**Four-axis palletizing robot arm**

**Who needs it and why**
- Line builders who supply breweries, bottlers and bag plants. They install the same cell many times and compare quotes line by line.
- Their customers lift whole layers all day. A stopped arm stops the line, so repairs happen on site.

**What it does**
- Picks a layer of up to 1.2 × 1.0 m, swings it round, turns it and sets it down.
- The tool stays level everywhere.

**Targets**
- Payload 450 kg, gripper included
- Reach 3.2 m nominal, to the nearest 0.1 m, from the swing axis to the tool axis
- At 2.2 m from the swing axis, tool face from 0.3 to 2.0 m above the floor
- Speed 85°/s for swing and arms, 160°/s for the tool
- Swing ±180°, tool ±300°
- Repeats within 0.5 mm at full reach
- Mean draw no more than 2.75 kW, at 400 V
- Protection IP67 to IEC 60529; plants are dusty and hosed down
- Mass no more than 2,600 kg
- Base within 1,300 × 900 mm
- Any motor can be changed on site without taking the arms apart

**Must fit**
- Floor plates: M24 threads on an 800 mm circle, at 37.5°, 52.5° and 63° from the fore-and-aft line in each quarter
- Existing grippers: 160 mm spigot, twelve M12 on a 248 mm circle, 12 mm dowel 100 mm from the centre
- Existing control cabinet: a servo stage for each motor, 24 V for brakes, a serial bus for positions; its cables plug into the base
- Works inside a fence with interlocked doors

**Business**
- 300 a year
- Factory cost no more than €48,000, without cabinet and gripper

---

## What 450 kg at 3.2 m asks

The payload weighs 4,415 N. At full reach it tips the base with 4,415 × 3.18 = 14.0 kNm, and its inertia about the swing axis is 450 × 3.18² = 4,550 kg m².

I put the shoulder 300 mm ahead of the swing axis and 814.5 mm above the floor. The lower arm is 1,280 mm long and the upper arm 1,350 mm. The tool axis lies 290 mm ahead of the wrist pivot. The angle between the arms is kept between 20° and 160°. At 160° the wrist is 2,590 mm from the shoulder, so the reach is 300 + 2,590 + 290 = 3,180 mm.

## Where to put the weight

| Question | Chosen | Rejected | Why it loses |
|---|---|---|---|
| Drive of the upper arm | Motor in the frame, crank and parallel rod | Motor at the elbow | The 84 kg reducer alone adds 84 × 9.81 × 1.28 = 1.05 kNm to a shoulder drive that has about 0.3 to spare |
| Keeping the tool level | Two parallelograms of rods | A fifth drive at the wrist | It must hold 4,415 × 0.29 = 1.28 kNm: one more reducer, motor, brake and servo stage |
| Balancing the lower arm | Spring balancer | Weight only | 6.5 kNm at 0.8 m, which is all the height under the shoulder, takes 830 kg and breaks the mass limit |
| Gearing of the swing | Spur gears, then the reducer | Reducer, then spur gears | Their 0.24 mm of play at 210 mm radius would be 3.6 mm at the tool; ahead of 28:1 it is 0.13 mm |

The cost aim settles the second row, and it also asks for repetition. Three motors are alike, and so are both shoulder reducers.

## Two drives on one shoulder line

The frame has two hollow cheeks. The left one holds the lower arm's reducer and the right one the crank's. A spherical roller bearing between arm and crank supports each on the side away from its reducer.

With the crank held still, the payload loads the lower arm with 4,415 × 1.28 = 5.7 kNm at most. The arms' own weight brings this to an estimated 12.4 kNm, and the reducer is rated for 7. Two nested springs of 59 N/mm together pull between the elbow and a pin 295 mm above the shoulder. At 85° they pull 22 kN on a lever of 0.295 m, which is 6.5 kNm. The most they leave to the reducer is an estimated 6.7 kNm, near 60°.

A counterweight on the crank balances the upper arm. It is cast steel, which is 9% heavier than grey iron in the same room.

| Axis | Load | Drive, rated / peak | Motor |
|---|---|---|---|
| 1 swing | 3.0 rad/s² at peak, payload alone, full reach | 5.5 / 13.75 kNm | 30 of 40 Nm at rated torque |
| 2 lower arm | holds 6.7 kNm (estimate) | 7 / 17.5 kNm | 6,700 / 211 / 0.85 = 37 of 40 Nm |
| 3 upper arm | holds 4.4 kNm (estimate) | 7 / 17.5 kNm | 25 of 40 Nm |
| 4 tool | a full layer to 160°/s in 0.3 s: 0.85 kNm | 1.23 / 3.06 kNm | 13 × 112 × 0.85 = 1.24 kNm |

The shoulder brakes hold 100 Nm against 6,700 / 211 = 32 Nm. Each shoulder output has 18 M16 screws on a 224 mm circle. At peak torque each must pass 17,500 / 0.112 / 18 = 8.7 kN by friction. They are class 12.9.

## Rods that never fold flat

Crank and upper arm's tail are 500 mm between pivots. At 20° or 160° between the arms, the parallel rod's lever shrinks to 500 × sin 20° = 171 mm. Peak torque then puts 17.5 / 0.171 = 102 kN into the rod. At 10° it would be twice that, which is why the controller stops at 20°. The rod's bearings are rated for about 108 kN at rest and the counterweight can add load, so I still have to work out the torque allowed there.

The levelling rods carry far less. The upper one's shortest lever is 174 mm, so the payload puts 1.28 / 0.174 = 7.4 kN into it. Steel tube of 54 × 5 mm is ample: it buckles at about 265 kN, and its 10 mm cross pins see 47 MPa in shear.

Hosing gets past sheet-metal sealing rings and shortens the grease's life. All eight rod eyes, with the parallel rod's and the balancer's, therefore have sealed roller bearings, 28 mm wide where open ones take 23. The shoulders beside them are only 47 and 57 mm across, to stay off the seals. The elbow's bearings have shaft seals outside and end caps toward the arm's open hollow.

## A hollow middle for the cables

The swing motor stands beside the axis and drives a 140-tooth gear with an 18-tooth pinion. This leaves a 96 mm bore through the turning joint. Two power trunks and one signal cable rise through it to a sealed bay in the left cheek, where a board reads the four resolvers.

The wrist motor's cable runs inside both arms. At elbow and wrist it hangs in a free loop between a rubber bush and a clamp, about 500 mm long each time.

## Materials and processes at 300 a year

Patterns pay off at this volume, and a casting gives hollow arms with their bosses in one piece. A welded frame would need many plates and still the same boring. The walls are 18 mm in the cheeks, 13 in the lower arm and 11 in the upper arm. Sand casting asks for draft, for cored holes where the bores come, and for drilled holes that hold the piece while it is milled.

| Pieces | Material | Process |
|---|---|---|
| Base, frame, arms, crank, parallel rod, elbow link, wrist housing, motor plates, rod ends, balancer eyes | ductile iron | sand cast, milled or bored |
| Counterweight | cast steel | sand cast, milled |
| Motor housings, brake cases, covers | aluminium A356 | sand cast, machined |
| Shafts, pins, fork sleeves | 42CrMo4 | turned; most bearing seats ground |
| Pinion, centre gear | 42CrMo4 | hobbed, induction hardened |
| Levelling tubes | S355 | sawn, drilled |
| Balancer tube, lid, end, piston; eye covers | S355 | turned |
| Piston rod; guide bush | C45, chromed; phosphor bronze | ground bar; turned |
| Balancer springs | spring steel | coiled, shot-peened |
| Tool flange | C45, blackened | turned |
| Link and wrist caps, cable sleeve | aluminium 6061-T6 | turned |
| Covers, connector plate | S235 | laser cut |
| Bushes, gasket, port seal | NBR | laser cut |
| Shims | stainless steel 304 | laser cut |
| Boards | FR4 | board line |

Reducers, bearings, seals, the elbow's end caps, stators, rotors, brakes, resolvers, rubber buffers and sockets are bought.

## Putting it together, and getting a motor out

1. Screw the swing reducer under the frame, then both onto the base, from below. Add the cable sleeve and the swing motor.
2. Join lower arm and crank, and lower them between the cheeks.
3. Push in the shoulder reducers from outside. Close them with the motor plates and fit their motors.
4. Add the counterweight, upper arm, parallel rod, wrist and levelling rods, then the balancer.
5. Pull in the cables, fit boards and covers, and fill the oil.

Before a shoulder motor comes off, prop the arm, since the brake leaves with the motor, and drain the oil at the lower plug. For axis 3, prop the counterweight too: it outweighs the level, empty arm by about 4,415 × 1.35 − 4,400 = 1,560 Nm. On any motor, take off the cover, which frees the way to four flange screws.

## Check against the brief

| Target | Verdict |
|---|---|
| 450 kg | To be tested; axis 2 holds an estimated 6.7 of its rated 7.0 kNm. The arms' weights must be computed first, and the springs stiffened if it exceeds 7.0 |
| Reach 3.2 m nominal | Met, 3.18 m |
| Tool face 0.3 to 2.0 m high at 2.2 m | Met; 0.3 m with axes 2 and 3 at 45° and 58.5°, and up to 2.24 m |
| 85 and 160°/s | Gearing allows it at about 3,000 to 3,090 rpm; full load to be tested |
| ±180° and ±300° | Set by the controller; tool met, swing once its trunks pass a trial of 180° twist within about 0.4 m |
| Repeats within 0.5 mm | To be tested; the spur gears take 0.13 mm, and the reducers' lost motion is still to be added |
| 2.75 kW mean, 400 V | Voltage met; draw to be tested |
| IP67 | Missed at the base, which is open to the floor: the sockets' backs need a sealed box, not in the model yet. The rest is to be tested; rod eyes and elbow are sealed against hosing |
| 2,600 kg | To be weighed; specified at 2,310 kg |
| Base 1,300 × 900 mm | Met, about 1,140 × 800 mm |
| Motor change on site | Met |
| Level tool | Met; the rods match the arms' 1,280 and 1,350 mm, with equal pin offsets at both ends |
| Floor plate | Met; twelve 28 mm holes on its circle and angles |
| Cabinet | Stages, 24 V and bus as asked; plugs and currents (20 A, 50 A peak) await the buyer's word |
| Fence | Needed; the buyer must confirm that its doors cut the 400 V |
| Gripper | Met for screws, dowel and a spigot up to 16 mm long; the existing ones' length is to be asked. The flange screws' heads are sunk 12.5 mm into the bore's floor; standing on it, they would leave a solid spigot only 16 − 12 = 4 mm |
| €48,000 | Not costed; quotes and machining times are to be added up. Served by repeated drives, passive levelling and sand castings |

Weak spots, all still open:
- Raising 6.7 kNm at 85°/s takes 11.7 kW from a 6 kW motor, so it can only last moments. The cycle's mean torque has to be calculated, and a larger motor fitted if this one falls short.
- The swing has no hard stop unless the customer fits stop blocks to the ring. The tool axis has none; the buyer must say if gripper hoses need one. A swing that overruns could tear the 400 V trunks with their earth, so each robot needs a trailing stop that still allows ±180°. That need is missed.
- The swing reducer's output screws are reached only from under the base, so changing it means lifting the robot; I have to ask the buyer if that will do.
- The cable loops pass within an estimated 5 to 8 mm of the castings and need a trial with real cable.

I have yet to work out the swing's stop: how far it must trail, and how it, its pin and the ring take up the payload's 4,550 × 1.48² / 2 = 5.0 kJ at 85°/s, with the arms' share on top. So the model below lacks it, and I won't release it until the stop and the sockets' sealed box are in.

design.py (build123d, millimetres) builds the pieces and their assembly, and ends with product, the parts list, where each made piece names the folder of its shop programs. Its other words: bodies: what moves as one, the first standing still; joins: how the copies of a body hold; joints: a tree, each at 0 in the pose drawn; loops: pins that close a linkage; couples: gears, screws, belts and cables; springs: their two ends; cables: drawn only; order: each copy with the way it comes from, and how far; show: about six seconds of the product at work; stands: false if it is held, hung or bolted down; mounted: what a wall, door or bench holds; carries: the load of its use; yearly: how many are made in a year; spec: the ratings, loads, sizes and flows of such a product; drives: what moves each axis; tools: tool points with their payload. Part 1 of 4:

FILE: design.py
"""X points to the rear, y to the robot's right, z up; the origin is on the floor, on axis 1."""
import math
from bisect import bisect
from collections import namedtuple
from functools import cache
from itertools import accumulate

from build123d import *


# ---------------------------------------------------------------- axes and links
SHOULDER_X, SHOULDER_Z = -300, 814.5
LOWER_ARM, UPPER_ARM, TAIL = 1280, 1350, 500
FLANGE_X, FLANGE_Z = -290, -268.5  # tool face, from the wrist pivot
REAR_PIN, FRONT_PIN = (423, 174), (-404, 352)  # short sides of the two levelling parallelograms
BALANCER_PIN = (-25, 295)  # from the shoulder
LOWER_ROD_Y, UPPER_ROD_Y, BALANCER_Y = 372, 169, -243
ELBOW_Z, WRIST_X = SHOULDER_Z + LOWER_ARM, SHOULDER_X - UPPER_ARM
RANGES = {1: [-180, 180], 2: [-42, 85], 3: [-20, 120], 4: [-300, 300]}

# ---------------------------------------------------------------- shop sizes
DRAFT = 1  # degrees, on sand castings
LEAD_IN = 1  # chamfer on shaft ends and bores
EDGE_BREAK = 0.4  # on cut edges and the mouths of holes that a hand meets; made, but too small to draw
PIN_SLIP, SLIP, LARGE_SLIP = 0.05, 0.08, 0.12  # clearance of a shaft in a casting, of a pilot, and of a reducer's case
PRESS = 0.05  # interference of a press fit
SHIM = 0.5  # the middle one of a set from 0.3 to 0.7
LUG_T = 0.8  # a ring terminal under an earth screw
PITCH = {3: 0.5, 4: 0.7, 5: 0.8, 6: 1, 8: 1.25, 10: 1.5, 12: 1.75, 16: 2, 20: 2.5}
CLEARANCE = {3: 3.4, 4: 4.5, 5: 5.5, 6: 6.6, 8: 9, 10: 11, 12: 13.5, 16: 17.5, 20: 22}
CAP_HEAD = {3: 5.5, 4: 7, 5: 8.5, 6: 10, 8: 13, 10: 16, 12: 18, 16: 24, 20: 30}
HEX_KEY = {3: 2.5, 4: 3, 5: 4, 6: 5, 8: 6, 10: 8, 12: 10, 16: 14, 20: 17}
SUNK_HEAD = 2.24  # ISO 10642 head, in diameters
DRILL_POINT = 0.3  # height of a 118 degree point, in diameters
X, Y, Z = Vector(1, 0, 0), Vector(0, 1, 0), Vector(0, 0, 1)
SIDES = (-1, 1)  # left, right

# Rolling bearings, by their ISO sizes
Bearing = namedtuple("Bearing", "bore outside width")
EYE_BEARING = Bearing(40, 80, 28)  # as 22208, but wider for its seals
ROD_BEARING = Bearing(50, 90, 28)  # as 22210, but wider for its seals
ELBOW_BEARING = Bearing(70, 110, 25)  # 32014
LINK_BEARING = Bearing(60, 95, 23)  # 32012
WRIST_BEARING = Bearing(50, 80, 20)  # 32010
CRANK_BEARING = Bearing(100, 150, 37)  # 23020

# The wrist motor's cable, its clamps (DIN 3015-1 size 2: length, width, height, places of the two M6), and the radii of its loops
WRIST_CABLE_D, CLAMP, CLAMP_SCREWS = 13, (42, 30, 33), [(-13, 0), (13, 0)]
ELBOW_LOOP_R, WRIST_LOOP_R = 90, 75


def ring_seat(b):
    """The bore, P7, that an outer ring is pressed into."""
    return b.outside - (0.05 if b.outside > 70 else 0.04)


# ================================================================ features
# A drilled hole from `at` along `along`; depth is the full diameter's. tap and thread: size and depth of its thread.
Drilled = namedtuple("Drilled", "at along d depth tap thread pitch sunk reamed", defaults=(0, 0, 0, 0, False))
# A milled bore with a flat floor. cored: the diameter that the casting leaves open. fit: it is finished to H7.
Seat = namedtuple("Seat", "at along d depth cored fit", defaults=(0, False))
# A round face that is machined; `along` points into the metal.
Pad = namedtuple("Pad", "at along d bore", defaults=(0,))
# A milled pocket: its outline across `along`, from the level `top` to the level `floor`. rim: if the middle is open, how far its second cut lies inside the first, in cutters.
Pocket = namedtuple("Pocket", "corners along top floor rim", defaults=(0,))


def tapped(at, along, size, thread, pitch=0, through=False):
    """A tapped hole, whose thread runs out over the tap's lead; a tap that goes through a wall runs on past it."""
    pitch = pitch or PITCH[size]
    thread += 2.5 * pitch * through
    return Drilled(Vector(at), along, math.floor(10 * (size - pitch) + 0.01) / 10, thread + (0.5 if through else 3) * pitch, size, thread, pitch)


def clear(at, along, size, depth, sunk=False):
    return Drilled(Vector(at), along, CLEARANCE[size], depth, sunk=sunk and round(SUNK_HEAD * size, 2))


def plug_hole(at, along, wall):
    """An M16 x 1.5 thread through a wall, for a screw plug."""
    return tapped(at, along, 16, wall, 1.5, through=True)


def tooling(at, along, depth):
    """A hole for the screws that hold a casting on the machine."""
    return Drilled(Vector(at) - along * 6, along, 8.5, depth + 6)


def spot(u, v, level, axis):
    """The point with the coordinates u, v across an axis (x, y, z in turn) at a level along it."""
    return Vector(level, u, v) if axis.X else Vector(u, level, v) if axis.Y else Vector(u, v, level)


def polar(radius, angle, centre=(0, 0)):
    return centre[0] + radius * math.cos(math.radians(angle)), centre[1] + radius * math.sin(math.radians(angle))


def ring(radius, count, start=0, centre=(0, 0)):
    return [polar(radius, start + 360 * k / count, centre) for k in range(count)]


def oblong(u0, u1, v0, v1, radius):
    return [(u0, v0, radius), (u1, v0, radius), (u1, v1, radius), (u0, v1, radius)]


def turned_by(corners, angle, centre=(0, 0)):
    c, s = math.cos(math.radians(angle)), math.sin(math.radians(angle))
    return [(centre[0] + u * c - v * s, centre[1] + u * s + v * c, r) for u, v, r in corners]


def both_sides(half):
    """An outline from its half on the right."""
    return half + [(u, -v, r) for u, v, r in half[::-1] if v]


def bends(corners, inset=0):
    """Start, middle and end of the arc at each corner (u, v, radius) of an outline, drawn in by inset."""
    points = [Vector(u, v) for u, v, _ in corners]
    hand = math.copysign(1, sum(a.cross(b).Z for a, b in zip(points, points[1:] + points[:1])))
    arcs = []
    for k, (point, (*_, radius)) in enumerate(zip(points, corners)):
        come, go = (point - points[k - 1]).normalized(), (points[(k + 1) % len(points)] - point).normalized()
        turn = math.atan2(come.cross(go).Z, come.dot(go))
        point += Z.cross(come + go) * (hand * inset / (1 + come.dot(go)))
        radius = radius and max(radius - inset * hand * math.copysign(1, turn), 0.5)
        reach, bulge = radius * math.tan(abs(turn) / 2), radius * (1 / math.cos(turn / 2) - 1)
        arcs.append((point - come * reach, point + (go - come).normalized() * bulge, point + go * reach))
    return arcs


def widened(corners, by):
    """An outline moved outward."""
    return [(start.X, start.Y, max(r + by, 4)) for (start, _, _), (*_, r) in zip(bends([(u, v, 0) for u, v, _ in corners], -by), corners)]


def outline(corners, level=0, axis=Z, inset=0):
    arcs = [[spot(p.X, p.Y, level, axis) for p in arc] for arc in bends(corners, inset)]
    edges = []
    for arc, following in zip(arcs, arcs[1:] + arcs[:1]):
        if arc[0] != arc[2]:
            edges.append(Edge.make_three_point_arc(*arc))
        edges.append(Edge.make_line(arc[2], following[0]))
    return Wire(edges)


def prism(corners, axis, start, end):
    return Solid.extrude(Face(outline(corners, start, axis)), spot(0, 0, end - start, axis))


def slab(corners, axis, *levels, edge=0, draft=DRAFT):
    """A cast plate. Levels: its parting and its far face, or a face, the parting and the other face. edge rounds the far faces."""
    parting = levels[len(levels) - 2]
    solid = Solid.make_loft([outline(corners, h, axis, abs(h - parting) * math.tan(math.radians(draft))) for h in levels], ruled=True)
    rims = [e for e in solid.edges() for h in levels if h != parting and all(abs((e @ t).dot(spot(0, 0, 1, axis)) - h) < 1e-3 for t in (0, 0.5, 1))]
    return solid.fillet(edge, rims) if edge else solid


def spun(corners, at=(0, 0, 0), along=Z):
    """The solid of revolution of an outline (radius, height, corner radius)."""
    face = Face(outline([(*c, 0)[:3] for c in corners], 0, Y))
    return Solid.revolve(face, 360, Axis.Z).transform_shape(Plane(Vector(at), z_dir=along).reverse_transform)


def boss(at, along, d, length, edge=0, draft=DRAFT):
    """A drafted boss, d across at its end."""
    return spun([(0, 0), (d / 2 + length * math.tan(math.radians(draft)), 0), (d / 2, length, edge), (0, length)], at, along)


def barrel(at, d, left, right, edge=3, parting=0):
    """A boss along y from left to right, drafted both ways from the parting."""
    swell = max(parting - left, right - parting) * math.tan(math.radians(DRAFT))
    return spun([(0, left), (d / 2, left, edge), (d / 2 + swell, parting), (d / 2, right, edge), (0, right)], (at[0], 0, at[1]), Y)


def cast_hole(at, d, left, right, parting=0):
    """A hole along y that the pattern leaves in the sand, d across at the parting."""
    ends = [(d / 2 + abs(y - parting) * math.tan(math.radians(2 * DRAFT)), y) for y in (left, right)]
    return spun([(0, left), ends[0], (d / 2, parting), ends[1], (0, right)], (at[0], 0, at[1]), Y)


def rod(at, along, d, length):
    return Solid.make_cylinder(d / 2, length, Plane(Vector(at), z_dir=along))


def cutter(feature):
    """The room that a machined feature takes."""
    if isinstance(feature, Pocket):
        return prism(feature.corners, feature.along, feature.top, feature.floor)
    r = feature.d / 2
    if isinstance(feature, Seat):
        mouth = [(r, LEAD_IN), (r + LEAD_IN, 0)] if feature.fit else [(r, 0)]
        return spun([(0, 0), (0, feature.depth), (r, feature.depth), *mouth], feature.at, feature.along)
    mouth = [(r, 0)]
    if feature.tap:
        mouth = [(feature.tap / 2, feature.thread), (feature.tap / 2, 0)]
    elif feature.sunk:
        mouth = [(r, feature.sunk / 2 - r), (feature.sunk / 2, 0)]
    return spun([(0, 0), (0, feature.depth + DRILL_POINT * feature.d), (r, feature.depth), *mouth], feature.at, feature.along)


def cut(*solids):
    add(list(solids), mode=Mode.SUBTRACT)


def machine(*groups):
    """Cuts holes, seats and pockets into the part that is being built."""
    for group in groups:
        cut(*(cutter(f) for f in group if not isinstance(f, Pad)))


def steps(*lands, ends=LEAD_IN):
    """The outline (radius, height) of lands (diameter, from, to) on a shaft, each outer corner chamfered."""
    points = []
    for k, (d, start, end) in enumerate(lands):
        before, after = (lands[i][0] if 0 <= i < len(lands) else 0 for i in (k - 1, k + 1))
        points += [(d / 2 - ends, start), (d / 2, start + ends)] if d - before > 2.5 * ends else [(d / 2, start)]
        points += [(d / 2, end - ends), (d / 2 - ends, end)] if d - after > 2.5 * ends else [(d / 2, end)]
    return points


def bores(*lands, ends=LEAD_IN):
    """The same for lands in a bore."""
    return [(500 - r, z) for r, z in steps(*((1000 - d, start, end) for d, start, end in lands), ends=ends)]


def ring_groove(d, floor, start, end):
    """The corners (radius, height) of an O-ring's groove in a round of diameter d."""
    return [(d / 2, start), (floor / 2, start), (floor / 2, end), (d / 2, end)]


# A lathe piece: its outside and its bore, both from the low end to the high one, and the holes in it.
Turned = namedtuple("Turned", "outside inside holes", defaults=((), ()))


def revolved(shape):
    inside = shape.inside or [(0, shape.outside[0][1]), (0, shape.outside[-1][1])]
    with BuildPart() as part:
        with BuildSketch(Plane.XZ):
            Polygon(*shape.outside, *inside[::-1], align=None)
        revolve(axis=Axis.Z)
        if shape.holes:
            machine(shape.holes)
    return part.part


# ---------------------------------------------------------------- lofted links
def section(x, y0, y1, z0, z1, n, slope):
    """The outline across X at x: y0 to y1 wide at the parting, z0 to z1 high. n: 2 an ellipse, 6 nearly square."""
    y, half, edges = (y0 + y1) / 2, (y1 - y0) / 2, []
    for high in (z1, z0):
        lean = slope * abs(high)
        turns = [k * math.pi / 400 for k in range(401)]
        rise = [math.sin(t) ** (2 / n) if 0 < k < 400 else 0 for k, t in enumerate(turns)]
        fine = [Vector(x, y + (half - lean * r) * math.copysign(abs(math.cos(t)) ** (2 / n), math.cos(t)), high * r) for t, r in zip(turns, rise)]
        run = [0, *accumulate((b - a).length for a, b in zip(fine, fine[1:]))]
        spots = [(bisect(run, s := run[-1] * k / 16) - 1, s) for k in range(1, 16)]
        points = [fine[0], *(fine[i] + (fine[i + 1] - fine[i]) * ((s - run[i]) / (run[i + 1] - run[i])) for i, s in spots), fine[-1]]
        ways = [Vector(0, -lean, way * high).normalized() * (run[-1] / 16) for way in (1, -1)]
        edges.append(Edge.make_spline(points, ways, parameters=list(range(17)), scale=False))
    return Wire(edges)


def even(rows, count=22):
    """Rows at even steps, on curves that pass through the given ones and never overshoot them."""
    gaps = [math.hypot(b[0] - a[0], max(abs(v - u) for u, v in zip(a[1:5], b[1:5]))) for a, b in zip(rows, rows[1:])]
    rates = [[(v - u) / h for u, v in zip(a, b)] for a, b, h in zip(rows, rows[1:], gaps)]
    slopes = [rates[0], *([2 * p * q / (p + q) if p * q > 0 else 0 for p, q in zip(a, b)] for a, b in zip(rates, rates[1:])), rates[-1]]
    out = []
    for i in range(count):
        s, k = i * sum(gaps) / (count - 1), 0
        while k < len(gaps) - 1 and s > gaps[k]:
            s, k = s - gaps[k], k + 1
        t, h = s / gaps[k], gaps[k]
        out.append([(1 + 2 * t) * (1 - t) ** 2 * a + t * (1 - t) ** 2 * h * p + t * t * (3 - 2 * t) * b + t * t * (t - 1) * h * q for a, b, p, q in zip(rows[k], rows[k + 1], slopes[k], slopes[k + 1])])
    return out


def body(rows, plane, wall=0, draft=3):
    """A smooth solid through rows (x, y0, y1, z0, z1, n) on a plane, its parting; with a wall, the room inside it."""
    def slope(k, i):
        before, after = rows[max(k - 1, 0)], rows[min(k + 1, len(rows) - 1)]
        return (after[i] - before[i]) / (after[0] - before[0])

    rows = [(r[0], *(r[i] + wall * math.hypot(1, slope(k, i)) * (1 if i % 2 else -1) for i in range(1, 5)), r[5]) for k, r in enumerate(rows)]
    return Solid.make_loft([plane * section(*r, math.tan(math.radians(draft))) for r in even(rows)])


# ================================================================ motors: sizes
# Heights run from the flange face to the rear: ends of flange, stator housing
Motor = namedtuple("Motor", "side bevel pilot circle screw bore flange housing case cover front rear shaft_d shaft_l key brake_key")
AXIS_MOTOR = Motor(180, 30, 130, 215, 12, 160, 18, 175, 240, 280, Bearing(40, 80, 18), Bearing(30, 62, 16), 32, 55, (10, 8, 32), (8, 7, 32))
WRIST_MOTOR = Motor(130, 28, 110, 145, 8, 114, 12, 112, 160, 192, Bearing(30, 62, 16), Bearing(20, 47, 14), 24, 45, (8, 7, 22), (5, 5, 20))
PILOT_L = 8

# ================================================================ axis 1: sizes
NECK_Z, NECK_D = 165, 412  # the base's face under the reducer
RING_Z, RING_TOP, RING_D = 288, 382, 600  # the frame's ribbed ring
SWING_PILOT, SWING_SPIGOT = 444, 150  # the reducer's pilots in frame and base
SWING_CASE_SCREWS, SWING_OUTPUT_SCREWS = ring(242, 16, 11.25), ring(130, 16, 11.25)
MODULE, GEAR_TEETH, PINION_TEETH = 3, 140, 18
GEAR_Z, GEAR_T, GEAR_ROOF = 335, 20, 390
MOTOR_ANGLE, MOTOR_SEAT_Z = -58, 465
MOTOR_SPOT = polar(MODULE * (GEAR_TEETH + PINION_TEETH) / 2, MOTOR_ANGLE)
SLEEVE_D = 110

# ================================================================ base
BASE_FRONT, BASE_REAR, BASE_HALF = -415, 725, 400
FOOT_H, DECK_Z, HOOD_Z = 5, 90, 207
BASE_PLAN = both_sides([(BASE_FRONT - 10, 0, 900), (-385, 235, 70), (-205, BASE_HALF, 90), (BASE_REAR + 30, BASE_HALF, 0)])
BASE_SIDE = [(-450, -10, 0), (-450, DECK_Z, 0), (352, DECK_Z, 25), (422, HOOD_Z, 25), (800, HOOD_Z, 0), (800, -10, 0)]
BASE_CONE = [(0, 80), (350, 80), (350, 88), (245, 118, 60), (209, 134, 12), (NECK_D / 2, NECK_Z), (0, NECK_Z)]
ANCHOR_R, ANCHOR_D, ANCHOR_Z = 400, 28, 82  # for M24 floor bolts
QUARTERS = [(sx, sy) for sx in SIDES for sy in SIDES]
ANCHORS = [(sx * x, sy * y) for sx, sy in QUARTERS for x, y in (polar(ANCHOR_R, a) for a in (37.5, 52.5, 63))]
FRONT_SEAT = [(-372, 232, 25), (-305, 190, 25), (-125, 335, 25), (-165, 418, 25), (-275, 360, 40)]
REAR_SEAT = [(350, 205, 20), (280, 205, 20), (115, 335, 25), (135, 410, 12), (350, 410, 12)]
FOOT = [(*polar(r, a), fillet) for r, a, fillet in ((372, 33, 20), (383, 50, 200), (372, 67.5, 20), (424, 67.5, 14), (431, 50, 200), (424, 33, 20))]
FEET = [[(sx * x, sy * y, r) for x, y, r in FOOT] for sx, sy in QUARTERS]
WELL_D, WELL_Z = 350, 125  # the room under the neck
UNDERSIDE, DECK_UNDER = both_sides([(BASE_FRONT + 8, 0, 880), (-369, 227, 55), (-198, 383, 75), (400, 383, 10)]), 71
BASE_RIBS, RIB_T = (180, 128, -128, 80, -80, 52, -52), 16
STOP_SPOT, STOP_Z = (18, -358), 235
STOP_D, STOP_DEPTH = 36, 60  # the pin's hole
STOP_SCREW = Vector(STOP_SPOT[0], STOP_SPOT[1] - STOP_D / 2 - 9.9, STOP_Z - STOP_DEPTH / 2)
BASE_EARTH = Vector(422.6, 150, 140)  # on the hood's front wall
HOOD_RECESS, HOOD_SEAT_Z = oblong(448, 704, -360, 360, 14), HOOD_Z - 8
HOOD_SCREWS = [(x, y) for x in (460, 692) for y in (-346, 0, 346)]
PANEL_X, PANEL_SCREWS = 640, [(y, z) for y in (-354, 354) for z in (45, 150)]
BASE_STUDS = [(-262, 78), (-262, -78), (0, 268), (0, -268)]
BASE_PADS = [Pad(Z * NECK_Z, -Z, NECK_D, SWING_SPIGOT), Pad(Z * WELL_Z, Z, 290, 230)]
BASE_SEATS = [Seat(Z * NECK_Z, -Z, SWING_SPIGOT, 12, 130, True), Seat(Vector(*STOP_SPOT, STOP_Z + 3), -Z, STOP_D + 4, 3)]
ANCHOR_SEATS = [[(x, s * y, r) for x, y, r in seat] for seat in (FRONT_SEAT, REAR_SEAT) for s in SIDES]
BASE_POCKETS = [*(Pocket(seat, -Z, ANCHOR_Z + 2.5, ANCHOR_Z) for seat in ANCHOR_SEATS), Pocket(HOOD_RECESS, -Z, HOOD_Z, HOOD_SEAT_Z, 0.5)]
BASE_TOOLING = [tooling((x, y, 120), -Z, 60) for x, y in BASE_STUDS] + [tooling((x, s * 40, 128), -Z, 30) for x in (290, 350) for s in SIDES]
BASE_HOLES = [*(clear((x, y, NECK_Z), -Z, 16, NECK_Z - WELL_Z + 2) for x, y in SWING_OUTPUT_SCREWS),
              Drilled(Vector(*STOP_SPOT, STOP_Z), -Z, STOP_D, STOP_DEPTH), tapped(STOP_SCREW - Y, Y, 8, 11, through=True), tapped(BASE_EARTH + X / 2, -X, 6, 13),
              *(Drilled(Vector(x, y, ANCHOR_Z), -Z, ANCHOR_D, ANCHOR_Z + 2) for x, y in ANCHORS),
              *(tapped((x, y, HOOD_SEAT_Z), -Z, 6, 12) for x, y in HOOD_SCREWS), *(tapped((PANEL_X, y, z), -X, 6, 13) for y, z in PANEL_SCREWS)]


@cache
def base_shape():
    with BuildPart() as base:
        add(slab(BASE_PLAN, Z, FOOT_H, HOOD_Z + 10, draft=2))
        add(prism(BASE_SIDE, Y, -420, 420), mode=Mode.INTERSECT)
        fillet([e for e in base.edges() if min((e @ t).Z for t in (0, 1)) > DECK_Z - 1 and (abs((e @ 0.5).Y) > 200 or (e @ 0.5).X < 0)], 13)
        cut(prism([(BASE_REAR + 2, HOOD_Z + 6, 0), (655, -10, 0), (800, -10, 0), (800, HOOD_Z + 6, 0)], Y, -420, 420))  # the hood overhangs its plugs
        add(spun(BASE_CONE))
        add(slab(oblong(150, 470, -215, 215, 90), Z, 85, 128, edge=20, draft=55))  # roof of the cable tunnel
        cut(*(slab(widened(seat, 4), Z, 112, ANCHOR_Z + 2.5, draft=5) for seat in ANCHOR_SEATS))
        add(slab(oblong(-345, -190, -52, 52, 8), Z, 80, 116, edge=3, draft=5))
        add(slab(oblong(-48, 84, -396, -321, 18), Z, 60, STOP_Z + 3, edge=4, draft=4))  # tower of the stop pin
        add([boss((x, y, 85), Z, 28, 35, 2, 10) for x, y in BASE_STUDS])
        add([slab(foot, Z, FOOT_H, 0, draft=5) for foot in FEET])
    return base.part


@cache
def base_rooms():
    """Well, cable tunnel, the pockets between the ribs, and the hood"""
    with BuildPart() as rooms:
        add(slab(UNDERSIDE, Z, -5, DECK_UNDER, draft=2))
        add(spun([(0, 60), (338, 60), (338, DECK_UNDER), (243, 100, 50), (190, 116), (0, 116)]))
        cut(*(slab(foot, Z, 130, -6) for foot in FEET), boss(Z * 130, -Z, WELL_D + 2 * RIB_T + 10, 136), slab(oblong(100, 480, -100, 100, 10), Z, 130, -6))
        cut(*(slab(turned_by(oblong(150, 430, -RIB_T / 2 - 2, RIB_T / 2 + 2, 4), a), Z, 130, -6) for a in BASE_RIBS))
        add(spun([(0, -5), (WELL_D / 2 + 5, -5), (WELL_D / 2, WELL_Z, 10), (65, WELL_Z), (65, NECK_Z + 25), (0, NECK_Z + 25)]))
        add(slab(oblong(100, 480, -85, 85, 20), Z, -5, 108, edge=15, draft=2))
        add(slab(oblong(420, PANEL_X - 20, -382, 382, 12), Z, -5, 174, edge=8))
        add(slab(oblong(472, 680, -334, 334, 14), Z, 150, HOOD_Z + 25))
        add(slab(oblong(590, 670, -338, 338, 10), Z, -5, 174))
        add(prism(oblong(PANEL_X, 760, -372, 372, 0), Z, -5, 174))
    return rooms.part


def make_base():
    with BuildPart() as base:
        add(base_shape())
        cut(base_rooms())
        machine(BASE_POCKETS, BASE_SEATS, BASE_TOOLING + BASE_HOLES)
    return base.part


# ================================================================ frame; its origin is the robot's
def shoulder(x, y, z):
    return Vector(SHOULDER_X + x, y, SHOULDER_Z + z)


def about_shoulder(corners):
    return [(SHOULDER_X + x, SHOULDER_Z + z, r) for x, z, r in corners]


CHEEK_IN, CHEEK_OUT, CHEEK_R = 190, 290, 258
PLATFORM_Z, FLOOR_Z = 412, 428
OUTPUT_Y, LEDGE_Y = 160, 245  # faces of a shoulder reducer's output and flange
CASE_D, CASE_ROOM_D, OUTPUT_PILOT = 330, 376, 120
CASE_SCREWS, OUTPUT_SCREWS = ring(176, 24, 7.5), ring(112, 18, 0)  # of class 12.9
PLATE_D, PLATE_SCREWS = 436, ring(204, 18, 0)
CHEEK_FRONT = [(-128, -432, 26), (-274, -40, 250), (-CHEEK_R + 6, CHEEK_R + 2, 245)]
CHEEKS = {-1: about_shoulder(CHEEK_FRONT + [(CHEEK_R, CHEEK_R - 2, 250), (275, -432, 26)]),
          1: about_shoulder(CHEEK_FRONT + [(490, 232, 58), (472, 110, 58), (296, -110, 220), (290, -432, 26)])}
PLATFORM = [(-235, 312, 10), (120, 312, 30), (270, 205, 200), (340, 0, 300), (285, -250, 150), (166, -368, 20), (-135, -368, 12), (-135, -270, 0), (-235, -270, 0)]
FLOOR = [(-424, RING_TOP, 22), (-439, FLOOR_Z, 6), (-416, FLOOR_Z, 6), (-404, 406, 12), (-290, 406, 100), (-260, PLATFORM_Z, 0), (-225, PLATFORM_Z, 0), (-225, RING_TOP, 0)]  # between the cheeks; it closes the gear room's roof
CHEEK_WALL = 18  # the cheeks are hollow
CHEEK_WINDOWS = {-1: [oblong(-178, -128, -232, -182, 22), oblong(190, 244, -208, -154, 24)],
                 1: [[(-112, -222, 20), (120, -222, 20), (172, -290, 20), (172, -380, 20), (-90, -380, 20)], [(200, 200, 20), (366, 196, 18), (372, 40, 18), (262, -90, 20), (245, 100, 120)]]}
PIN_SHANK, PIN_DEPTH, PIN_GAP = 45, 50, 29  # a rod pin's press fit, and from its shoulder to the rod's middle
BAY, BAY_Y = about_shoulder(oblong(-75, 215, -378, -246, 16)), -215  # holds the boards
BAY_RIM, BAY_SEAT_Y = about_shoulder(oblong(-92, 232, -395, -229, 14)), -283
BAY_SCREWS = [(SHOULDER_X + x, SHOULDER_Z + z) for x in (-70, 70, 210) for z in (-386.5, -237.5)]
BAY_PORT, CHEEK_PORT = about_shoulder(oblong(140, 210, -372, -280, 20)), (47, -297)  # cable ways
BOARD_AT, BRAKE_BOARD_AT, BATTERY_AT, TERMINAL_AT = (-6, -336), (-22, -272), (62, -270), (96, -331)
BATTERY, TERMINAL, BAY_EARTH = (42, 36, 34), (42, 72, 42), (112, -268)
BOARD_HOLES = [(x, y) for x in (-55, 55) for y in (-32, 32)]
RESOLVER_PLUGS = [(x, -31) for x in (-39, -13, 13, 39)]  # on the measurement board, for axes 1 to 4
BRAKE_BOARD_HOLES = [(x, y) for x in (-40, 40) for y in (-15, 15)]
UNIT_HOLES = [(-26, 0), (26, 0)]
DAMPER_Z, DAMPER_POST = -255, 52  # top of the damper ledges, from the shoulder, and the post on the left one
DAMPERS = [shoulder(-195, -142, DAMPER_Z + DAMPER_POST), shoulder(225, 152, DAMPER_Z)]  # under the lower arm and under the crank
DAMPER_HEIGHTS = (12, 35)  # met about 1 degree past the end of the range
OVERRUN = 1  # degrees past the other end of each range, where a lug comes to its stop
BACK_STOP_X, BACK_STOP_Z = -30, -275  # seat of the damper that stops the lower arm leaning back
BACK_STOP = shoulder(BACK_STOP_X, -127, BACK_STOP_Z)
BACK_LEDGE = about_shoulder(oblong(BACK_STOP_X - 60, BACK_STOP_X, BACK_STOP_Z - 32, BACK_STOP_Z + 32, 6))
SWING_PLUGS = [(Vector(150, 0, PLATFORM_Z), -Z), (Vector(*polar(RING_D / 2 - 12, 172.5), GEAR_Z + GEAR_T / 2), -Vector(polar(1, 172.5)))]  # filler and oil level
LIFT_POCKET = about_shoulder(turned_by(oblong(218, 300, -32, 32, 16), 158))
SLEEVE_SCREWS = ring(68, 4, 45)
RIB_ANGLES = [a for a in range(-180, 180, 15) if abs(a - MOTOR_ANGLE) > 24]


def in_bay(at, holes):
    return [shoulder(at[0] + x, BAY_Y, at[1] + z) for x, z in holes]


FRAME_PINS = [(shoulder(REAR_PIN[0], LOWER_ROD_Y - PIN_GAP, REAR_PIN[1]), -Y), (shoulder(BALANCER_PIN[0], BALANCER_Y + PIN_GAP, BALANCER_PIN[1]), Y)]
FRAME_PADS = [*(Pad(shoulder(0, s * CHEEK_OUT, 0), Y * -s, PLATE_D + 4, CASE_ROOM_D) for s in SIDES), *(Pad(at, along, 76, bore) for (at, along), bore in zip(FRAME_PINS, (PIN_SHANK, 0))),
              *(Pad(shoulder(0, s * LEDGE_Y, 0), Y * -s, CASE_ROOM_D - 14, CASE_D) for s in SIDES), Pad(Z * RING_Z, Z, 524, SWING_PILOT), Pad(Z * (FLOOR_Z + 4), -Z, 156, SLEEVE_D)]
FRAME_SEATS = [*(seat for s in SIDES for seat in (Seat(shoulder(0, s * CHEEK_OUT, 0), Y * -s, CASE_ROOM_D, CHEEK_OUT - LEDGE_Y, CASE_ROOM_D - 6),
                                                 Seat(shoulder(0, s * LEDGE_Y, 0), Y * -s, CASE_D, LEDGE_Y - CHEEK_IN, CASE_D - 6, True))),
               *(Seat(at, along, PIN_SHANK, PIN_DEPTH + 2, cored, True) for (at, along), cored in zip(FRAME_PINS, (PIN_SHANK - 6, 0))),
               Seat(Z * RING_Z, Z, SWING_PILOT, 22, SWING_PILOT - 6, True), Seat(Vector(*MOTOR_SPOT, MOTOR_SEAT_Z), -Z, AXIS_MOTOR.pilot, 12, AXIS_MOTOR.pilot - 6, True),
               Seat(Z * (FLOOR_Z + 4), -Z, SLEEVE_D, FLOOR_Z + 4 - GEAR_ROOF, SLEEVE_D - 6, True)]
FRAME_POCKETS = [Pocket(BAY_RIM, Y, -CHEEK_OUT, BAY_SEAT_Y, 0.5), Pocket(turned_by(oblong(-94, 94, -94, 94, 14), 0, MOTOR_SPOT), -Z, MOTOR_SEAT_Z + 3, MOTOR_SEAT_Z)]
FRAME_TOOLING = [*(tooling((x, y, PLATFORM_Z), -Z, 34) for x, y in ((-105, -340), (-20, -340), (60, -345), (-120, 300), (292, 110), (314, 20), (298, -100))),
                 *(tooling(shoulder(x, s * (CHEEK_OUT - 2), z), Y * -s, 104) for s in SIDES for x, z in ((-168, -168), (175, -165), (168, 160), (-165, 165)))]
FORK_LIFT_HOLES = [tapped((x, y, 397), Y * math.copysign(1, -y), 12, 20) for x, y in ((-195, 312), (5, 312), (-112, -368), (140, -368))]  # for a fork lift set
FRAME_HOLES = [*(tapped(shoulder(x, s * CHEEK_OUT, z), Y * -s, 12, 24) for s in SIDES for x, z in PLATE_SCREWS),
               *(tapped(shoulder(x, s * LEDGE_Y, z), Y * -s, 12, 24) for s in SIDES for x, z in CASE_SCREWS),
               *(tapped((x, y, RING_Z), Z, 12, 25) for x, y in SWING_CASE_SCREWS),
               *(tapped((x, y, MOTOR_SEAT_Z), -Z, 12, 25) for x, y in ring(AXIS_MOTOR.circle / 2, 4, 45, MOTOR_SPOT)),
               *(tapped((x, y, FLOOR_Z + 4), -Z, 6, 14) for x, y in SLEEVE_SCREWS),
               *FORK_LIFT_HOLES,
               *(tapped((x, BAY_SEAT_Y, z), Y, 6, 13) for x, z in BAY_SCREWS), *(tapped(at, -Z, 10, 18) for at in DAMPERS), tapped(BACK_STOP, -X, 10, 18),
               *(tapped(at, Y, 3, 8) for at in in_bay(BOARD_AT, BOARD_HOLES) + in_bay(BRAKE_BOARD_AT, BRAKE_BOARD_HOLES)),
               *(tapped(at, Y, 4, 10) for at in in_bay(BATTERY_AT, UNIT_HOLES) + in_bay(TERMINAL_AT, UNIT_HOLES)),
               tapped(shoulder(BAY_EARTH[0], BAY_Y, BAY_EARTH[1]), Y, 6, 12), *(plug_hole(at, along, 23) for at, along in SWING_PLUGS)]


def cheek_room(s):
    with BuildPart(mode=Mode.PRIVATE) as room:
        add(prism(widened(CHEEKS[s], -CHEEK_WALL), Y, s * (CHEEK_IN + CHEEK_WALL), s * (CHEEK_OUT - 2 - CHEEK_WALL - 2)))
        cut(rod(shoulder(0, 0, 0), Y * s, PLATE_D - 4, CHEEK_OUT), prism(oblong(-500, 100, 370, PLATFORM_Z + 8, 0), Y, 0, s * CHEEK_OUT))
        if s < 0:
            cut(prism(widened(BAY_RIM, 8), Y, 0, -CHEEK_OUT), rod(FRAME_PINS[1][0] + Y * 20, -Y, 190, 90))
    return Compound([solid for solid in room.solids() if solid.volume > 2e5])


@cache
def frame_casting():
    with BuildPart() as frame:
        # the ring over the reducer, ribbed, with a bulge round the pinion
        add(rod(Z * (RING_Z + 2), Z, RING_D, RING_TOP - RING_Z))
        cut(*(prism(turned_by(oblong(RING_D / 2 - 12, RING_D / 2 + 20, -19, 19, 8), a + 7.5), Z, RING_Z, RING_TOP + 4) for a in RIB_ANGLES if a + 15 in RIB_ANGLES + [180]))
        cut(*(rod((*polar(RING_D / 2 + 1, a), 335), -Vector(polar(1, a)), 12, 15) for a in RIB_ANGLES))  # cored for stop blocks, tapped when these are fitted
        add([rod(Z * RING_Z, Z, 524, 4), rod((*MOTOR_SPOT, RING_Z + 2), Z, 176, 100)])
        # platform, floor and the motor's seat
        add(prism(PLATFORM, Z, RING_TOP, PLATFORM_Z))
        add(prism(FLOOR, Y, -CHEEK_IN - 5, CHEEK_IN + 5))
        add(boss(Z * (PLATFORM_Z - 2), Z, 156, FLOOR_Z + 6 - PLATFORM_Z, draft=10))
        add(slab(turned_by(oblong(-96, 96, -96, 96, 16), 0, MOTOR_SPOT), Z, PLATFORM_Z - 5, MOTOR_SEAT_Z + 3, draft=3))
        for s in SIDES:
            add(slab(CHEEKS[s], Y, s * CHEEK_IN, s * (CHEEK_OUT - 2), edge=20))
            add(boss(shoulder(0, s * (CHEEK_OUT - 30), 0), Y * s, PLATE_D + 4, 30, draft=3))
            add(slab(about_shoulder([(-225, DAMPER_Z, 6), (-150, DAMPER_Z, 6), (-130, -300, 10), (-188, -345, 10)]), Y, s * (CHEEK_IN + 5), s * 115))  # damper ledge
        add(slab(about_shoulder([(185, DAMPER_Z, 6), (270, DAMPER_Z, 6), (270, -340, 10), (215, -310, 10)]), Y, CHEEK_IN + 5, 125))
        add([prism(BACK_LEDGE, Y, -CHEEK_IN - 5, BACK_STOP.Y + 27), boss(DAMPERS[0] - Z * (DAMPER_POST + 3), Z, 50, DAMPER_POST + 3)])
        add(boss(FRAME_PINS[0][0] - Y * 75, Y, 84, 75, draft=10))
        # lugs on the left cheek, and the scoop round the balancer's eye
        add(slab(about_shoulder([(-185, 165, 8), (-178, 262, 12), (-135, 270, 12), (-98, 250, 15), (-72, 348, 42), (32, 348, 42), (50, 285, 15), (100, 290, 15), (150, 195, 8), (0, 200, 8)]), Y, -211, -164, edge=5))
        cut(boss(FRAME_PINS[1][0] - Y * 90, Y, 126, 93, 8, 4))
        add(boss(FRAME_PINS[1][0] + Y * 6, -Y, 76, 6, draft=5))
        # gear room, pinion way, reducer bores, pockets and cable ways
        cut(spun([(0, RING_Z - 5), (SWING_PILOT / 2 - 3, RING_Z - 5), (SWING_PILOT / 2 - 3, 332), (258, 332), (266, 340), (266, GEAR_ROOF - 20), (258, GEAR_ROOF - 12), (222, GEAR_ROOF), (SLEEVE_D / 2 - 3, GEAR_ROOF), (SLEEVE_D / 2 - 3, 450), (0, 450)]))
        cut(rod((*MOTOR_SPOT, GEAR_Z - 6), Z, 72, 54), rod((*MOTOR_SPOT, GEAR_ROOF - 20), Z, AXIS_MOTOR.pilot - 6, 120))
        cut(rod(shoulder(0, -300, 0), Y, CASE_D - 6, 600), *(rod(shoulder(0, s * (LEDGE_Y + 3), 0), Y * s, CASE_ROOM_D - 6, 60) for s in SIDES))
        for s in SIDES:
            cut(cheek_room(s), *(prism(about_shoulder(corners), Y, s * (CHEEK_IN - 2), s * 230) for corners in CHEEK_WINDOWS[s]))
        cut(rod(FRAME_PINS[0][0] + Y, -Y, PIN_SHANK - 6, 90))
        cut(slab(BAY, Y, -CHEEK_OUT, BAY_Y, draft=1.5), prism(BAY_PORT, Y, -230, -180), rod(shoulder(CHEEK_PORT[0], 250, CHEEK_PORT[1]), Y, 56, 50))
        cut(*(prism(LIFT_POCKET, Y, s * 210, s * 262) for s in SIDES))
    return frame.part


def make_frame():
    with BuildPart() as frame:
        add(frame_casting())
        machine(FRAME_POCKETS, FRAME_SEATS, FRAME_TOOLING + FRAME_HOLES)
    return frame.part


# ================================================================ motor plate; z points outward from the cheek
PLATE_T, PLATE_RIM, PLATE_SEAT, PLATE_PILOT, PLATE_DRAFT = 45, 28, 15, 10, 1.5
PLATE_SECTION = [(0, 0), (PLATE_D / 2, 0), (PLATE_D / 2 - PLATE_DRAFT, PLATE_RIM, 4), (190, PLATE_RIM, 3), (182, 38, 12), (132, 42, 3), (128, PLATE_T), (0, PLATE_T)]
PLUG_SPOTS, PLUG_Z = [polar(152, a) for a in (90, 152, 270)], 35
PLATE_ROOF, PLATE_BOSSES = 20, ring(AXIS_MOTOR.circle / 2, 4, 45)  # the oil room, and the bosses in it that keep the motor's screw holes blind
PLATE_GROOVE = (381, 389, 2.3)  # for an O-ring of 3: diameters and depth
PLATE_PADS = [Pad(Z * PLATE_T, -Z, 256, AXIS_MOTOR.pilot), Pad(Z * 0, Z, PLATE_D, CASE_D)]
PLATE_SEATS = [Seat(Z * PLATE_T, -Z, AXIS_MOTOR.pilot, PLATE_T - PLATE_ROOF, AXIS_MOTOR.pilot - 6, True), Seat(Z * 0, Z, CASE_D, PLATE_PILOT + 1, CASE_D - 6, True),
               *(Seat(Vector(x, y, PLATE_SEAT + 2), -Z, 31, 2) for x, y in PLATE_SCREWS), *(Seat(Vector(x, y, PLATE_T - 2), -Z, 32, PLATE_T - 2 - PLUG_Z) for x, y in PLUG_SPOTS)]
PLATE_HOLES = [*(clear((x, y, PLATE_SEAT), -Z, 12, PLATE_SEAT + 2) for x, y in PLATE_SCREWS), *(plug_hole((x, y, PLUG_Z), -Z, PLUG_Z - PLATE_ROOF + 1) for x, y in PLUG_SPOTS),
               *(tapped((x, y, PLATE_T), -Z, 12, 20) for x, y in PLATE_BOSSES)]


@cache
def plate_casting():
    with BuildPart() as plate:
        add(spun(PLATE_SECTION))
        cut(*(boss((x, y, PLATE_T), -Z, 32, PLATE_T - PLATE_SEAT - 2, draft=2) for x, y in PLATE_SCREWS))
        cut(spun([(0, -1), (CASE_D / 2 - 3, -1), (CASE_D / 2 - 3.5, PLATE_ROOF), (AXIS_MOTOR.pilot / 2 - 3, PLATE_ROOF), (AXIS_MOTOR.pilot / 2 - 4, PLATE_T + 1), (0, PLATE_T + 1)]))
        add([boss((x, y, PLATE_ROOF + 1), -Z, 30, 9, 3, 5) for x, y in PLATE_BOSSES])
    return plate.part


def make_motor_plate():
    with BuildPart() as plate:
        add(plate_casting())
        machine(PLATE_SEATS, PLATE_HOLES)
        with BuildSketch():
            Circle(PLATE_GROOVE[1] / 2)
            Circle(PLATE_GROOVE[0] / 2, mode=Mode.SUBTRACT)
        extrude(amount=PLATE_GROOVE[2], mode=Mode.SUBTRACT)
    return plate.part


# ================================================================ lower arm; its origin is on axis 2
UPRIGHT = Plane((0, 0, 0), x_dir=Z, z_dir=Y)
LOWER_ROWS = [(70, -200, 75, -140, 110, 5), (170, -216, 56, -146, 111, 5), (300, -222, 38, -132, 113, 5), (400, -219, 31, -123, 117, 5), (540, -209, 28, -122, 121, 5),
              (760, -184, 31, -122, 122, 5), (1000, -140, 52, -123, 123, 5.5), (1130, -108, 82, -124, 124, 6), (1215, -78, 76, -124, 124, 6)]  # height, front, rear, left, right, fullness
LOWER_WALL, CROTCH_Z = 13, 1090  # the wall, and the hollow's roof under the fork
LEFT_LEG = [(-225, -225, 212), (225, -225, 212), (215, 95, 200), (10, 330, 40), (-195, 330, 40)]
RIGHT_LEG = [(-95, -125, 110), (130, -125, 120), (122, 60, 100), (40, 190, 20), (-190, 190, 20), (-195, 70, 60)]
LEG_IN, RIGHT_LEG_IN, RIGHT_LEG_OUT = -102, 58, 112
LEG_LUG_X = BACK_STOP_X + DAMPER_HEIGHTS[0]  # the face of the left leg's lug, when it meets its damper
LEG_LUG = turned_by([(LEG_LUG_X, -185, 8), (LEG_LUG_X, -302, 8), (28, -300, 20), (130, -130, 8)], OVERRUN - RANGES[2][0])
EAR_IN, EAR_OUT, EAR_D = 97, 190, 168
EAR = [(-98, 1120, 10), (-88, 1370, 86), (88, 1370, 86), (72, 1120, 10)]
FORK_ROOM = [(-175, 935, 10), (-55, 1140, 25), (18, 1140, 25), (85, 950, 10), (130, 950, 10), (130, 1400, 10), (-175, 1400, 10)]
LOWER_WAY, LOWER_WAY_X = oblong(-33, 33, -42, 42, 22), -19  # the cable's way out under the elbow
ELBOW_STUB_D, ELBOW_FLANGE = 80, (140, 14)
ELBOW_SCREWS = ring(57, 6, 0)
LOWER_PADS = [Pad(Y * -OUTPUT_Y, Y, 300, OUTPUT_PILOT), *(Pad(Vector(0, s * EAR_OUT, LOWER_ARM), Y * -s, EAR_D, ELBOW_STUB_D) for s in SIDES)]
LOWER_SEATS = [Seat(Y * -OUTPUT_Y, Y, OUTPUT_PILOT, 9, 100, True), Seat(Y * RIGHT_LEG_OUT, -Y, ring_seat(CRANK_BEARING), 4 + CRANK_BEARING.width, 136, True),
               *(seat for s in SIDES for seat in (Seat(Vector(0, s * EAR_OUT, LOWER_ARM), Y * -s, ELBOW_FLANGE[0] + 2, ELBOW_FLANGE[1], ELBOW_STUB_D - 6),
                                                 Seat(Vector(0, s * (EAR_OUT - ELBOW_FLANGE[1]), LOWER_ARM), Y * -s, ELBOW_STUB_D, EAR_OUT - ELBOW_FLANGE[1] - EAR_IN, ELBOW_STUB_D - 6, True)))]
LOWER_TOOLING = [*(tooling((x, -152, -168), Y, 54) for x in (-60, 60)), *(tooling((x, s * 126, 960), Y * -s, 28) for s in SIDES for x in (-68, -28))]
LOWER_HOLES = [*(tapped((x, -OUTPUT_Y, z), Y, 16, OUTPUT_Y + LEG_IN + 1, through=True) if z < 60 else tapped((x, -OUTPUT_Y, z), Y, 16, 32) for x, z in OUTPUT_SCREWS),
               *(tapped((x, s * (EAR_OUT - ELBOW_FLANGE[1]), LOWER_ARM + z), Y * -s, 10, 20) for s in SIDES for x, z in ELBOW_SCREWS)]


@cache
def lower_arm_shape():
    with BuildPart() as arm:
        add(body(LOWER_ROWS, UPRIGHT))
        with BuildPart(mode=Mode.PRIVATE) as leg:
            add(slab(LEFT_LEG, Y, LEG_IN, -152, edge=18))
            cut(prism([(-160, 170, 0), (-112, 345, 0), (-170, 345, 0)], X, -240, 240))  # it fades into the arm's side
        add([leg.part, slab(LEG_LUG, Y, LEG_IN, -152, edge=3), slab(RIGHT_LEG, Y, RIGHT_LEG_IN, RIGHT_LEG_OUT, edge=8), boss(Y * -140, -Y, 300, OUTPUT_Y - 140, draft=5)])
        for s in SIDES:
            add([slab(EAR, Y, s * EAR_IN, s * 126, edge=8), boss((0, s * EAR_IN, LOWER_ARM), Y * s, EAR_D - 4, EAR_OUT - EAR_IN, 4)])
    return arm.part

@cache
def lower_arm_rooms():
    """The hollow with its cable ways, the arch between the legs and the fork."""
    with BuildPart() as hollow:
        add(body([(40, *LOWER_ROWS[0][1:])] + LOWER_ROWS[1:-1], UPRIGHT, LOWER_WALL))
        add(prism([(-260, 135, 0), (-260, 900, 0), (-175, 905, 0), (-65, CROTCH_Z, 15), (20, CROTCH_Z, 15), (85, 900, 0), (100, 135, 0)], Y, -200, 200), mode=Mode.INTERSECT)
        add(Pos(LOWER_WAY_X, 0, 0) * prism(LOWER_WAY, Z, 1080, 1160))
        add(prism([(LEG_IN + 1, -240, 0), (RIGHT_LEG_IN - 1, -240, 0), (RIGHT_LEG_IN - 1, 165, 62), (LEG_IN + 1, 165, 80)], X, -260, 260))
        add(prism(FORK_ROOM, Y, -EAR_IN, EAR_IN))
        add(prism(oblong(-45, 35, 760, 870, 30), X, -10, 70))  # window in the back
        add([rod(Y * -170, Y, 100, 80), rod(Y * 40, Y, 136, 85), rod((0, -210, LOWER_ARM), Y, ELBOW_STUB_D - 6, 420)])
    return hollow.part


def make_lower_arm():
    with BuildPart() as arm:
        add(lower_arm_shape())
        cut(lower_arm_rooms())
        machine(LOWER_SEATS, LOWER_TOOLING + LOWER_HOLES)
    return arm.part


# ================================================================ crank; its origin is on axis 3
CRANK_IN, CRANK_PARTING = 118, 121
FORK_GAP, FORK_HALF = 36, 92  # the forks that hold the parallel rod
FORK_BORE, FORK_RECESS, FORK_SEAT = 60, 78, 80  # their pin's seat, its head's recess, and the recess's floor
CRANK_DISC = [(-208, -208, 203), (80, -208, 203), (300, -118, 150), (450, -118, 8), (450, 45, 8), (270, 30, 120), (120, 208, 200), (-208, 208, 203)]
CRANK_BEAM = [(40, -190, 8), (300, -120, 150), (745, -124, 15), (745, -64, 8), (584, -64, 8), (584, 78, 72), (425, 78, 72), (385, 40, 60), (186, 8, 30)]
CRANK_SWEEP = [(20, 112, 0), (60, 112, 0), (320, 53, 60), (410, -100, 0), (20, -100, 0)]  # the beam's left side; its root runs out on the disc, clear of the lower arm's swing
CRANK_TROUGH, CRANK_WEB_Y = [(165, -112, 16), (302, -82, 20), (302, -14, 20), (215, -30, 20)], 106  # leaves two ribs of the root
LUG_DAMPER = (15, 40)  # height and diameter
CRANK_LUG_Z, CRANK_LUG_TURN = DAMPER_Z + LUG_DAMPER[0], RANGES[3][1] + OVERRUN  # the lug's face and the crank's angle, when the lug's damper meets the front ledge
CRANK_LUG = turned_by([(-208, CRANK_LUG_Z, 6), (-152, CRANK_LUG_Z, 6), (-70, -170, 10), (-196, -20, 10)], -CRANK_LUG_TURN)
CRANK_STOP = Plane(Rot(0, CRANK_LUG_TURN, 0) * Pos(-180, 139, CRANK_LUG_Z) * Rot(180, 0, 0))  # the damper's seat
WEIGHT_SEAT_Z, WEIGHT_BOLT_Z = -70, -116
WEIGHT_BOLTS = [(x, s * 66) for x in (628, 712) for s in SIDES]
CRANK_RELIEF = [(345, -98, 12), (585, -102, 12), (585, -56, 12), (452, -56, 25), (440, 30, 12), (345, 4, 12)]  # in its right side
CRANK_PADS = [Pad(Y * OUTPUT_Y, -Y, 300, OUTPUT_PILOT)]
CRANK_HUB = (CRANK_BEARING.bore + 0.02, RIGHT_LEG_OUT - 4 - CRANK_BEARING.width, 109)  # diameter, end and shoulder; the shoulder stands 1 off the bearing, since the reducers set both arms' places


def fork_seats(left, right):
    return [seat for s, face in zip(SIDES, (left, right)) for seat in (Seat(Vector(TAIL, face, 0), Y * -s, FORK_RECESS, abs(face) - FORK_SEAT, FORK_BORE - 6),
                                                                      Seat(Vector(TAIL, s * FORK_SEAT, 0), Y * -s, FORK_BORE, FORK_SEAT - FORK_GAP, FORK_BORE - 6, True))]


CRANK_SEATS = [Seat(Y * OUTPUT_Y, -Y, OUTPUT_PILOT, 9, 64, True), *fork_seats(-FORK_HALF, 126), *(Seat(Vector(x, y, -126), Z, 38, 126 + WEIGHT_BOLT_Z) for x, y in WEIGHT_BOLTS)]
CRANK_POCKETS = [Pocket(oblong(602, 770, -110, 140, 12), -Z, -62, WEIGHT_SEAT_Z)]
CRANK_TOOLING = [*(tooling((x, 156, z), -Y, 42) for x, z in (polar(178, a) for a in (55, 135, 220, 270))), *(tooling((x, y, -125), Z, 62) for x in (450, 500, 550) for y in (-26, 26))]
CRANK_HOLES = [*(tapped((x, OUTPUT_Y, z), -Y, 16, OUTPUT_Y - CRANK_IN, through=True) for x, z in OUTPUT_SCREWS), *(clear((x, y, WEIGHT_SEAT_Z), -Z, 20, 48) for x, y in WEIGHT_BOLTS),
               tapped(CRANK_STOP.origin, -CRANK_STOP.z_dir, 10, 18)]


@cache
def crank_shape():
    with BuildPart() as crank:
        add(slab(CRANK_BEAM, Y, -FORK_HALF, CRANK_PARTING, 126, edge=4))
        cut(prism(CRANK_SWEEP, Z, -200, 100), slab(CRANK_TROUGH, Y, 40, CRANK_WEB_Y, edge=10, draft=2))  # the beam sweeps in from the disc
        add([slab(corners, Y, CRANK_IN, CRANK_PARTING, 156) for corners in (CRANK_DISC, CRANK_LUG)])
        cut(prism([(330, 158, 0), (452, 124, 0), (470, 158, 0)], Z, -140, 100))
        add([boss(Y * 150, Y, 300, OUTPUT_Y - 150, draft=5), boss(Y * CRANK_IN, -Y, 114, CRANK_IN - CRANK_HUB[2], draft=5)])
    return crank.part


@cache
def crank_rooms():
    with BuildPart() as rooms:
        add(prism([(300, 12, 0), (440, -72, 40), (565, -72, 20), (600, -50, 0), (600, 100, 0), (300, 100, 0)], Y, -FORK_GAP, FORK_GAP))
        add([rod((TAIL, -110, 0), Y, FORK_BORE - 6, 255), rod(Y * 50, Y, 64, 130), slab(CRANK_RELIEF, Y, 165, 60, edge=6)])
    return rooms.part


def make_crank():
    with BuildPart() as crank:
        add(crank_shape())
        d, end, root = CRANK_HUB
        add(spun([(0, end), (d / 2 - LEAD_IN, end), (d / 2, end + LEAD_IN), (d / 2, root), (0, root)], along=Y))
        cut(crank_rooms())
        machine(CRANK_POCKETS, CRANK_SEATS, CRANK_TOOLING + CRANK_HOLES)
    return crank.part


# ================================================================ counterweight; its origin is on axis 3
WEIGHT_HALF, NOSE_HALF = 333, 128
WEIGHT_SIDE = [(604, -74, 8), (608, 102, 8), (925, 176, 25), (992, 176, 12), (1012, 160, 8), (1000, -268, 8), (850, -296, 25), (775, -215, 20), (760, -74, 8)]
WEIGHT_PLAN = both_sides([(590, NOSE_HALF - 6, 0), (672, NOSE_HALF, 14), (700, 200, 200), (772, WEIGHT_HALF, 8), (932, WEIGHT_HALF, 10), (1000, 170, 800), (1005, 0, 0)])
WING_TOP, WING_RISE = [(NOSE_HALF, 200, 0), (NOSE_HALF, 0, 0), (190, -95, 150), (345, -185, 0), (345, 200, 0)], Vector(600, 0, 250)  # its section (y, z) over the rod's pin, and its slope
WEIGHT_CHANNEL = [(580, -18, 0), (700, -5, 0), (1020, 82, 0), (1020, 200, 0), (580, 200, 0)]  # clears the parallel rod
WEIGHT_ARCH = [(-320, -310, 0), (0, -157, 640), (320, -310, 0)]  # its underside, (y, z)
STOP_SWEEP = [(0, 200), (392, 200), (392, 350, 30), (330, 420), (0, 420)]  # the room about axis 1 that the lowered weight leaves to the stop pin
WEIGHT_NECK_Z = -50  # the slot's roof dips under the channel, so that one riser feeds both wings
WEIGHT_SLOT = [(s * y, z, r) for s in SIDES for y, z, r in [(235, -310, 0), (215, -95, 40), (120, -25, 30), (50, WEIGHT_NECK_Z, 30)][::-s]]  # cored from below, (y, z)
WEIGHT_POCKETS = [Pocket([(x, s * y, r) for x, y, r in oblong(585, 752, 36, 138, 12)], Z, -75, WEIGHT_SEAT_Z) for s in SIDES]
WEIGHT_TOOLING = [tooling((x, s * 27, z), Z, 95) for x, z in ((625, -66), (725, -66), (870, WEIGHT_NECK_Z)) for s in SIDES]
WEIGHT_HOLES = [tapped((x, y, WEIGHT_SEAT_Z), Z, 20, 40) for x, y in WEIGHT_BOLTS]


@cache
def weight_casting():
    with BuildPart() as weight:
        add(slab(WEIGHT_SIDE, Y, -WEIGHT_HALF - 5, 0, WEIGHT_HALF + 5))
        add(prism(WEIGHT_PLAN, Z, -310, 200), mode=Mode.INTERSECT)
        cut(*(Solid.extrude(Face(outline([(s * y, z, r) for y, z, r in WING_TOP], TAIL, X)), WING_RISE) for s in SIDES))
        cut(prism(WEIGHT_CHANNEL, Y, -42, 42), prism(WEIGHT_SLOT, X, 858, 914), prism(oblong(585, 780, -90, -65, 0), Y, -40, 40))
        cut(prism(WEIGHT_ARCH, X, 740, 1030), Rot(0, RANGES[3][0], 0) * Pos(-SHOULDER_X, 0, -SHOULDER_Z) * spun(STOP_SWEEP))
    return weight.part


def make_counterweight():
    with BuildPart() as weight:
        add(weight_casting())
        machine(WEIGHT_POCKETS, WEIGHT_TOOLING + WEIGHT_HOLES)
    return weight.part


# ================================================================ parallel rod; its origin is in the lower eye
ROD_EYE_D, ROD_HALF = 124, 31
ROD_TOOLING = [tooling((0, 11, z), -Y, 24) for z in (150, 200, LOWER_ARM - 200, LOWER_ARM - 150)]
ROD_SEATS = [Seat(Vector(0, ROD_HALF, z), -Y, ring_seat(ROD_BEARING), ROD_HALF + ROD_BEARING.width / 2, 76, True) for z in (0, LOWER_ARM)]


@cache
def rod_casting():
    with BuildPart() as bar:
        add(slab([(-44, 24, 12), (44, 24, 12), (49, LOWER_ARM / 2, 2000), (44, LOWER_ARM - 24, 12), (-44, LOWER_ARM - 24, 12), (-49, LOWER_ARM / 2, 2000)], Y, -29, 0, 29, edge=9, draft=3))
        add([barrel((0, z), ROD_EYE_D, -ROD_HALF, ROD_HALF) for z in (0, LOWER_ARM)])
        cut(*(slab(oblong(-28, 28, 110, LOWER_ARM - 110, 26), Y, s * 30, s * 11, edge=5, draft=20) for s in SIDES))
        cut(*(cast_hole((0, z), 76, -40, 40) for z in (0, LOWER_ARM)))
    return bar.part


def make_parallel_rod():
    with BuildPart() as bar:
        add(rod_casting())
        machine(ROD_SEATS, ROD_TOOLING)
    return bar.part


# ================================================================ upper arm; its origin is on the elbow
LENGTHWISE = Plane((0, 0, 0), x_dir=X, z_dir=-Y)
UPPER_ROWS = [(x, low, high, -half, half, 6) for x, low, high, half in (
    (-1345, -44, 50, 68), (-1275, -48, 84, 69), (-1200, -44, 112, 71), (-1000, -10, 167, 76), (-735, 34, 228, 81), (-450, 70, 281, 84), (-290, 76, 308, 85),
    (-130, 66, 333, 86), (50, 55, 352, 86), (150, 55, 345, 86), (260, 60, 285, 85), (345, 70, 180, 83), (380, 80, 122, 80))]
UPPER_WALL = 11
UPPER_PLATE = [(-300, 108, 10), (345, 156, 40), (621, 21, 73), (509, -104, 73), (385, 0, 50), (170, 0, 150), (45, -88, 78), (-62, -88, 78), (-120, 30, 80)]
TIP_D, TIP_HALF = 116, 97
UPPER_WAY, UPPER_WAY_X = oblong(-59, 59, -32, 32, 28), -1209  # the cable's way out under the tip
WINDOWS = [turned_by(oblong(-135, 135, -36, 36, 32), 11, (-520, 164)), turned_by(oblong(-148, 148, -34, 34, 30), 9, (-60, 208))]
UPPER_STUDS = [(-692, 148, 82), (-684, 90, 82), (-1196, 62, 73), (-1190, 10, 73)]  # x, z, and the boss's face
UPPER_BOSSES = [(0, FORK_HALF, ELBOW_BEARING, 10), (-UPPER_ARM, TIP_HALF, WRIST_BEARING, 9)]  # x, face, bearing, room for the seal
END_CAP, ELBOW_FLOOR = (100, 10), FORK_HALF - UPPER_BOSSES[0][3] - ELBOW_BEARING.width  # diameter and width of the cap behind each elbow bearing, and the floor of that bearing's seat
UPPER_PADS = [Pad(Vector(x, s * face, 0), Y * -s, b.outside + 34, b.outside) for s in SIDES for x, face, b, _ in UPPER_BOSSES]
UPPER_SEATS = [*(Seat(Vector(x, s * face, 0), Y * -s, ring_seat(b), seal + b.width, b.outside - 12, True) for s in SIDES for x, face, b, seal in UPPER_BOSSES), *fork_seats(-FORK_HALF, FORK_HALF),
               *(Seat(Vector(0, s * ELBOW_FLOOR, 0), Y * -s, END_CAP[0], END_CAP[1] + 2, ELBOW_BEARING.outside - 12, True) for s in SIDES)]
UPPER_TOOLING = [tooling((x, s * 90, z), Y * -s, 42) for s in SIDES for x, z in ((-347, 210), (-344, 170), (-1135, 72), (-1132, 33))]
UPPER_HOLES = [*(tapped((x, -face - 2, z), Y, 10, 24, through=True) for x, z, face in UPPER_STUDS), *(tapped((x, s * FORK_HALF, z), Y * -s, 12, 22, through=True) for s in SIDES for x, z in ((147, 103), (335, 112)))]
ELBOW_CLAMP = Pos(-290, 0, 90) * Rot(0, 0, 90)  # the seat of the clamp that ends the elbow's cable loop, on a rib across the floor
CLAMP_RIB = [(-40, -10, 0), (-20, 0, 5), (20, 0, 5), (40, -10, 0)]
CLAMP_WALL, CLAMP_RECESS = 13, (14.5, 2)  # from that seat down to the screws' heads, and diameter and depth of the recess that hides each head
CLAMP_HEADS = [(ELBOW_CLAMP * Pos(u, v, -CLAMP_WALL)).position for u, v in CLAMP_SCREWS]
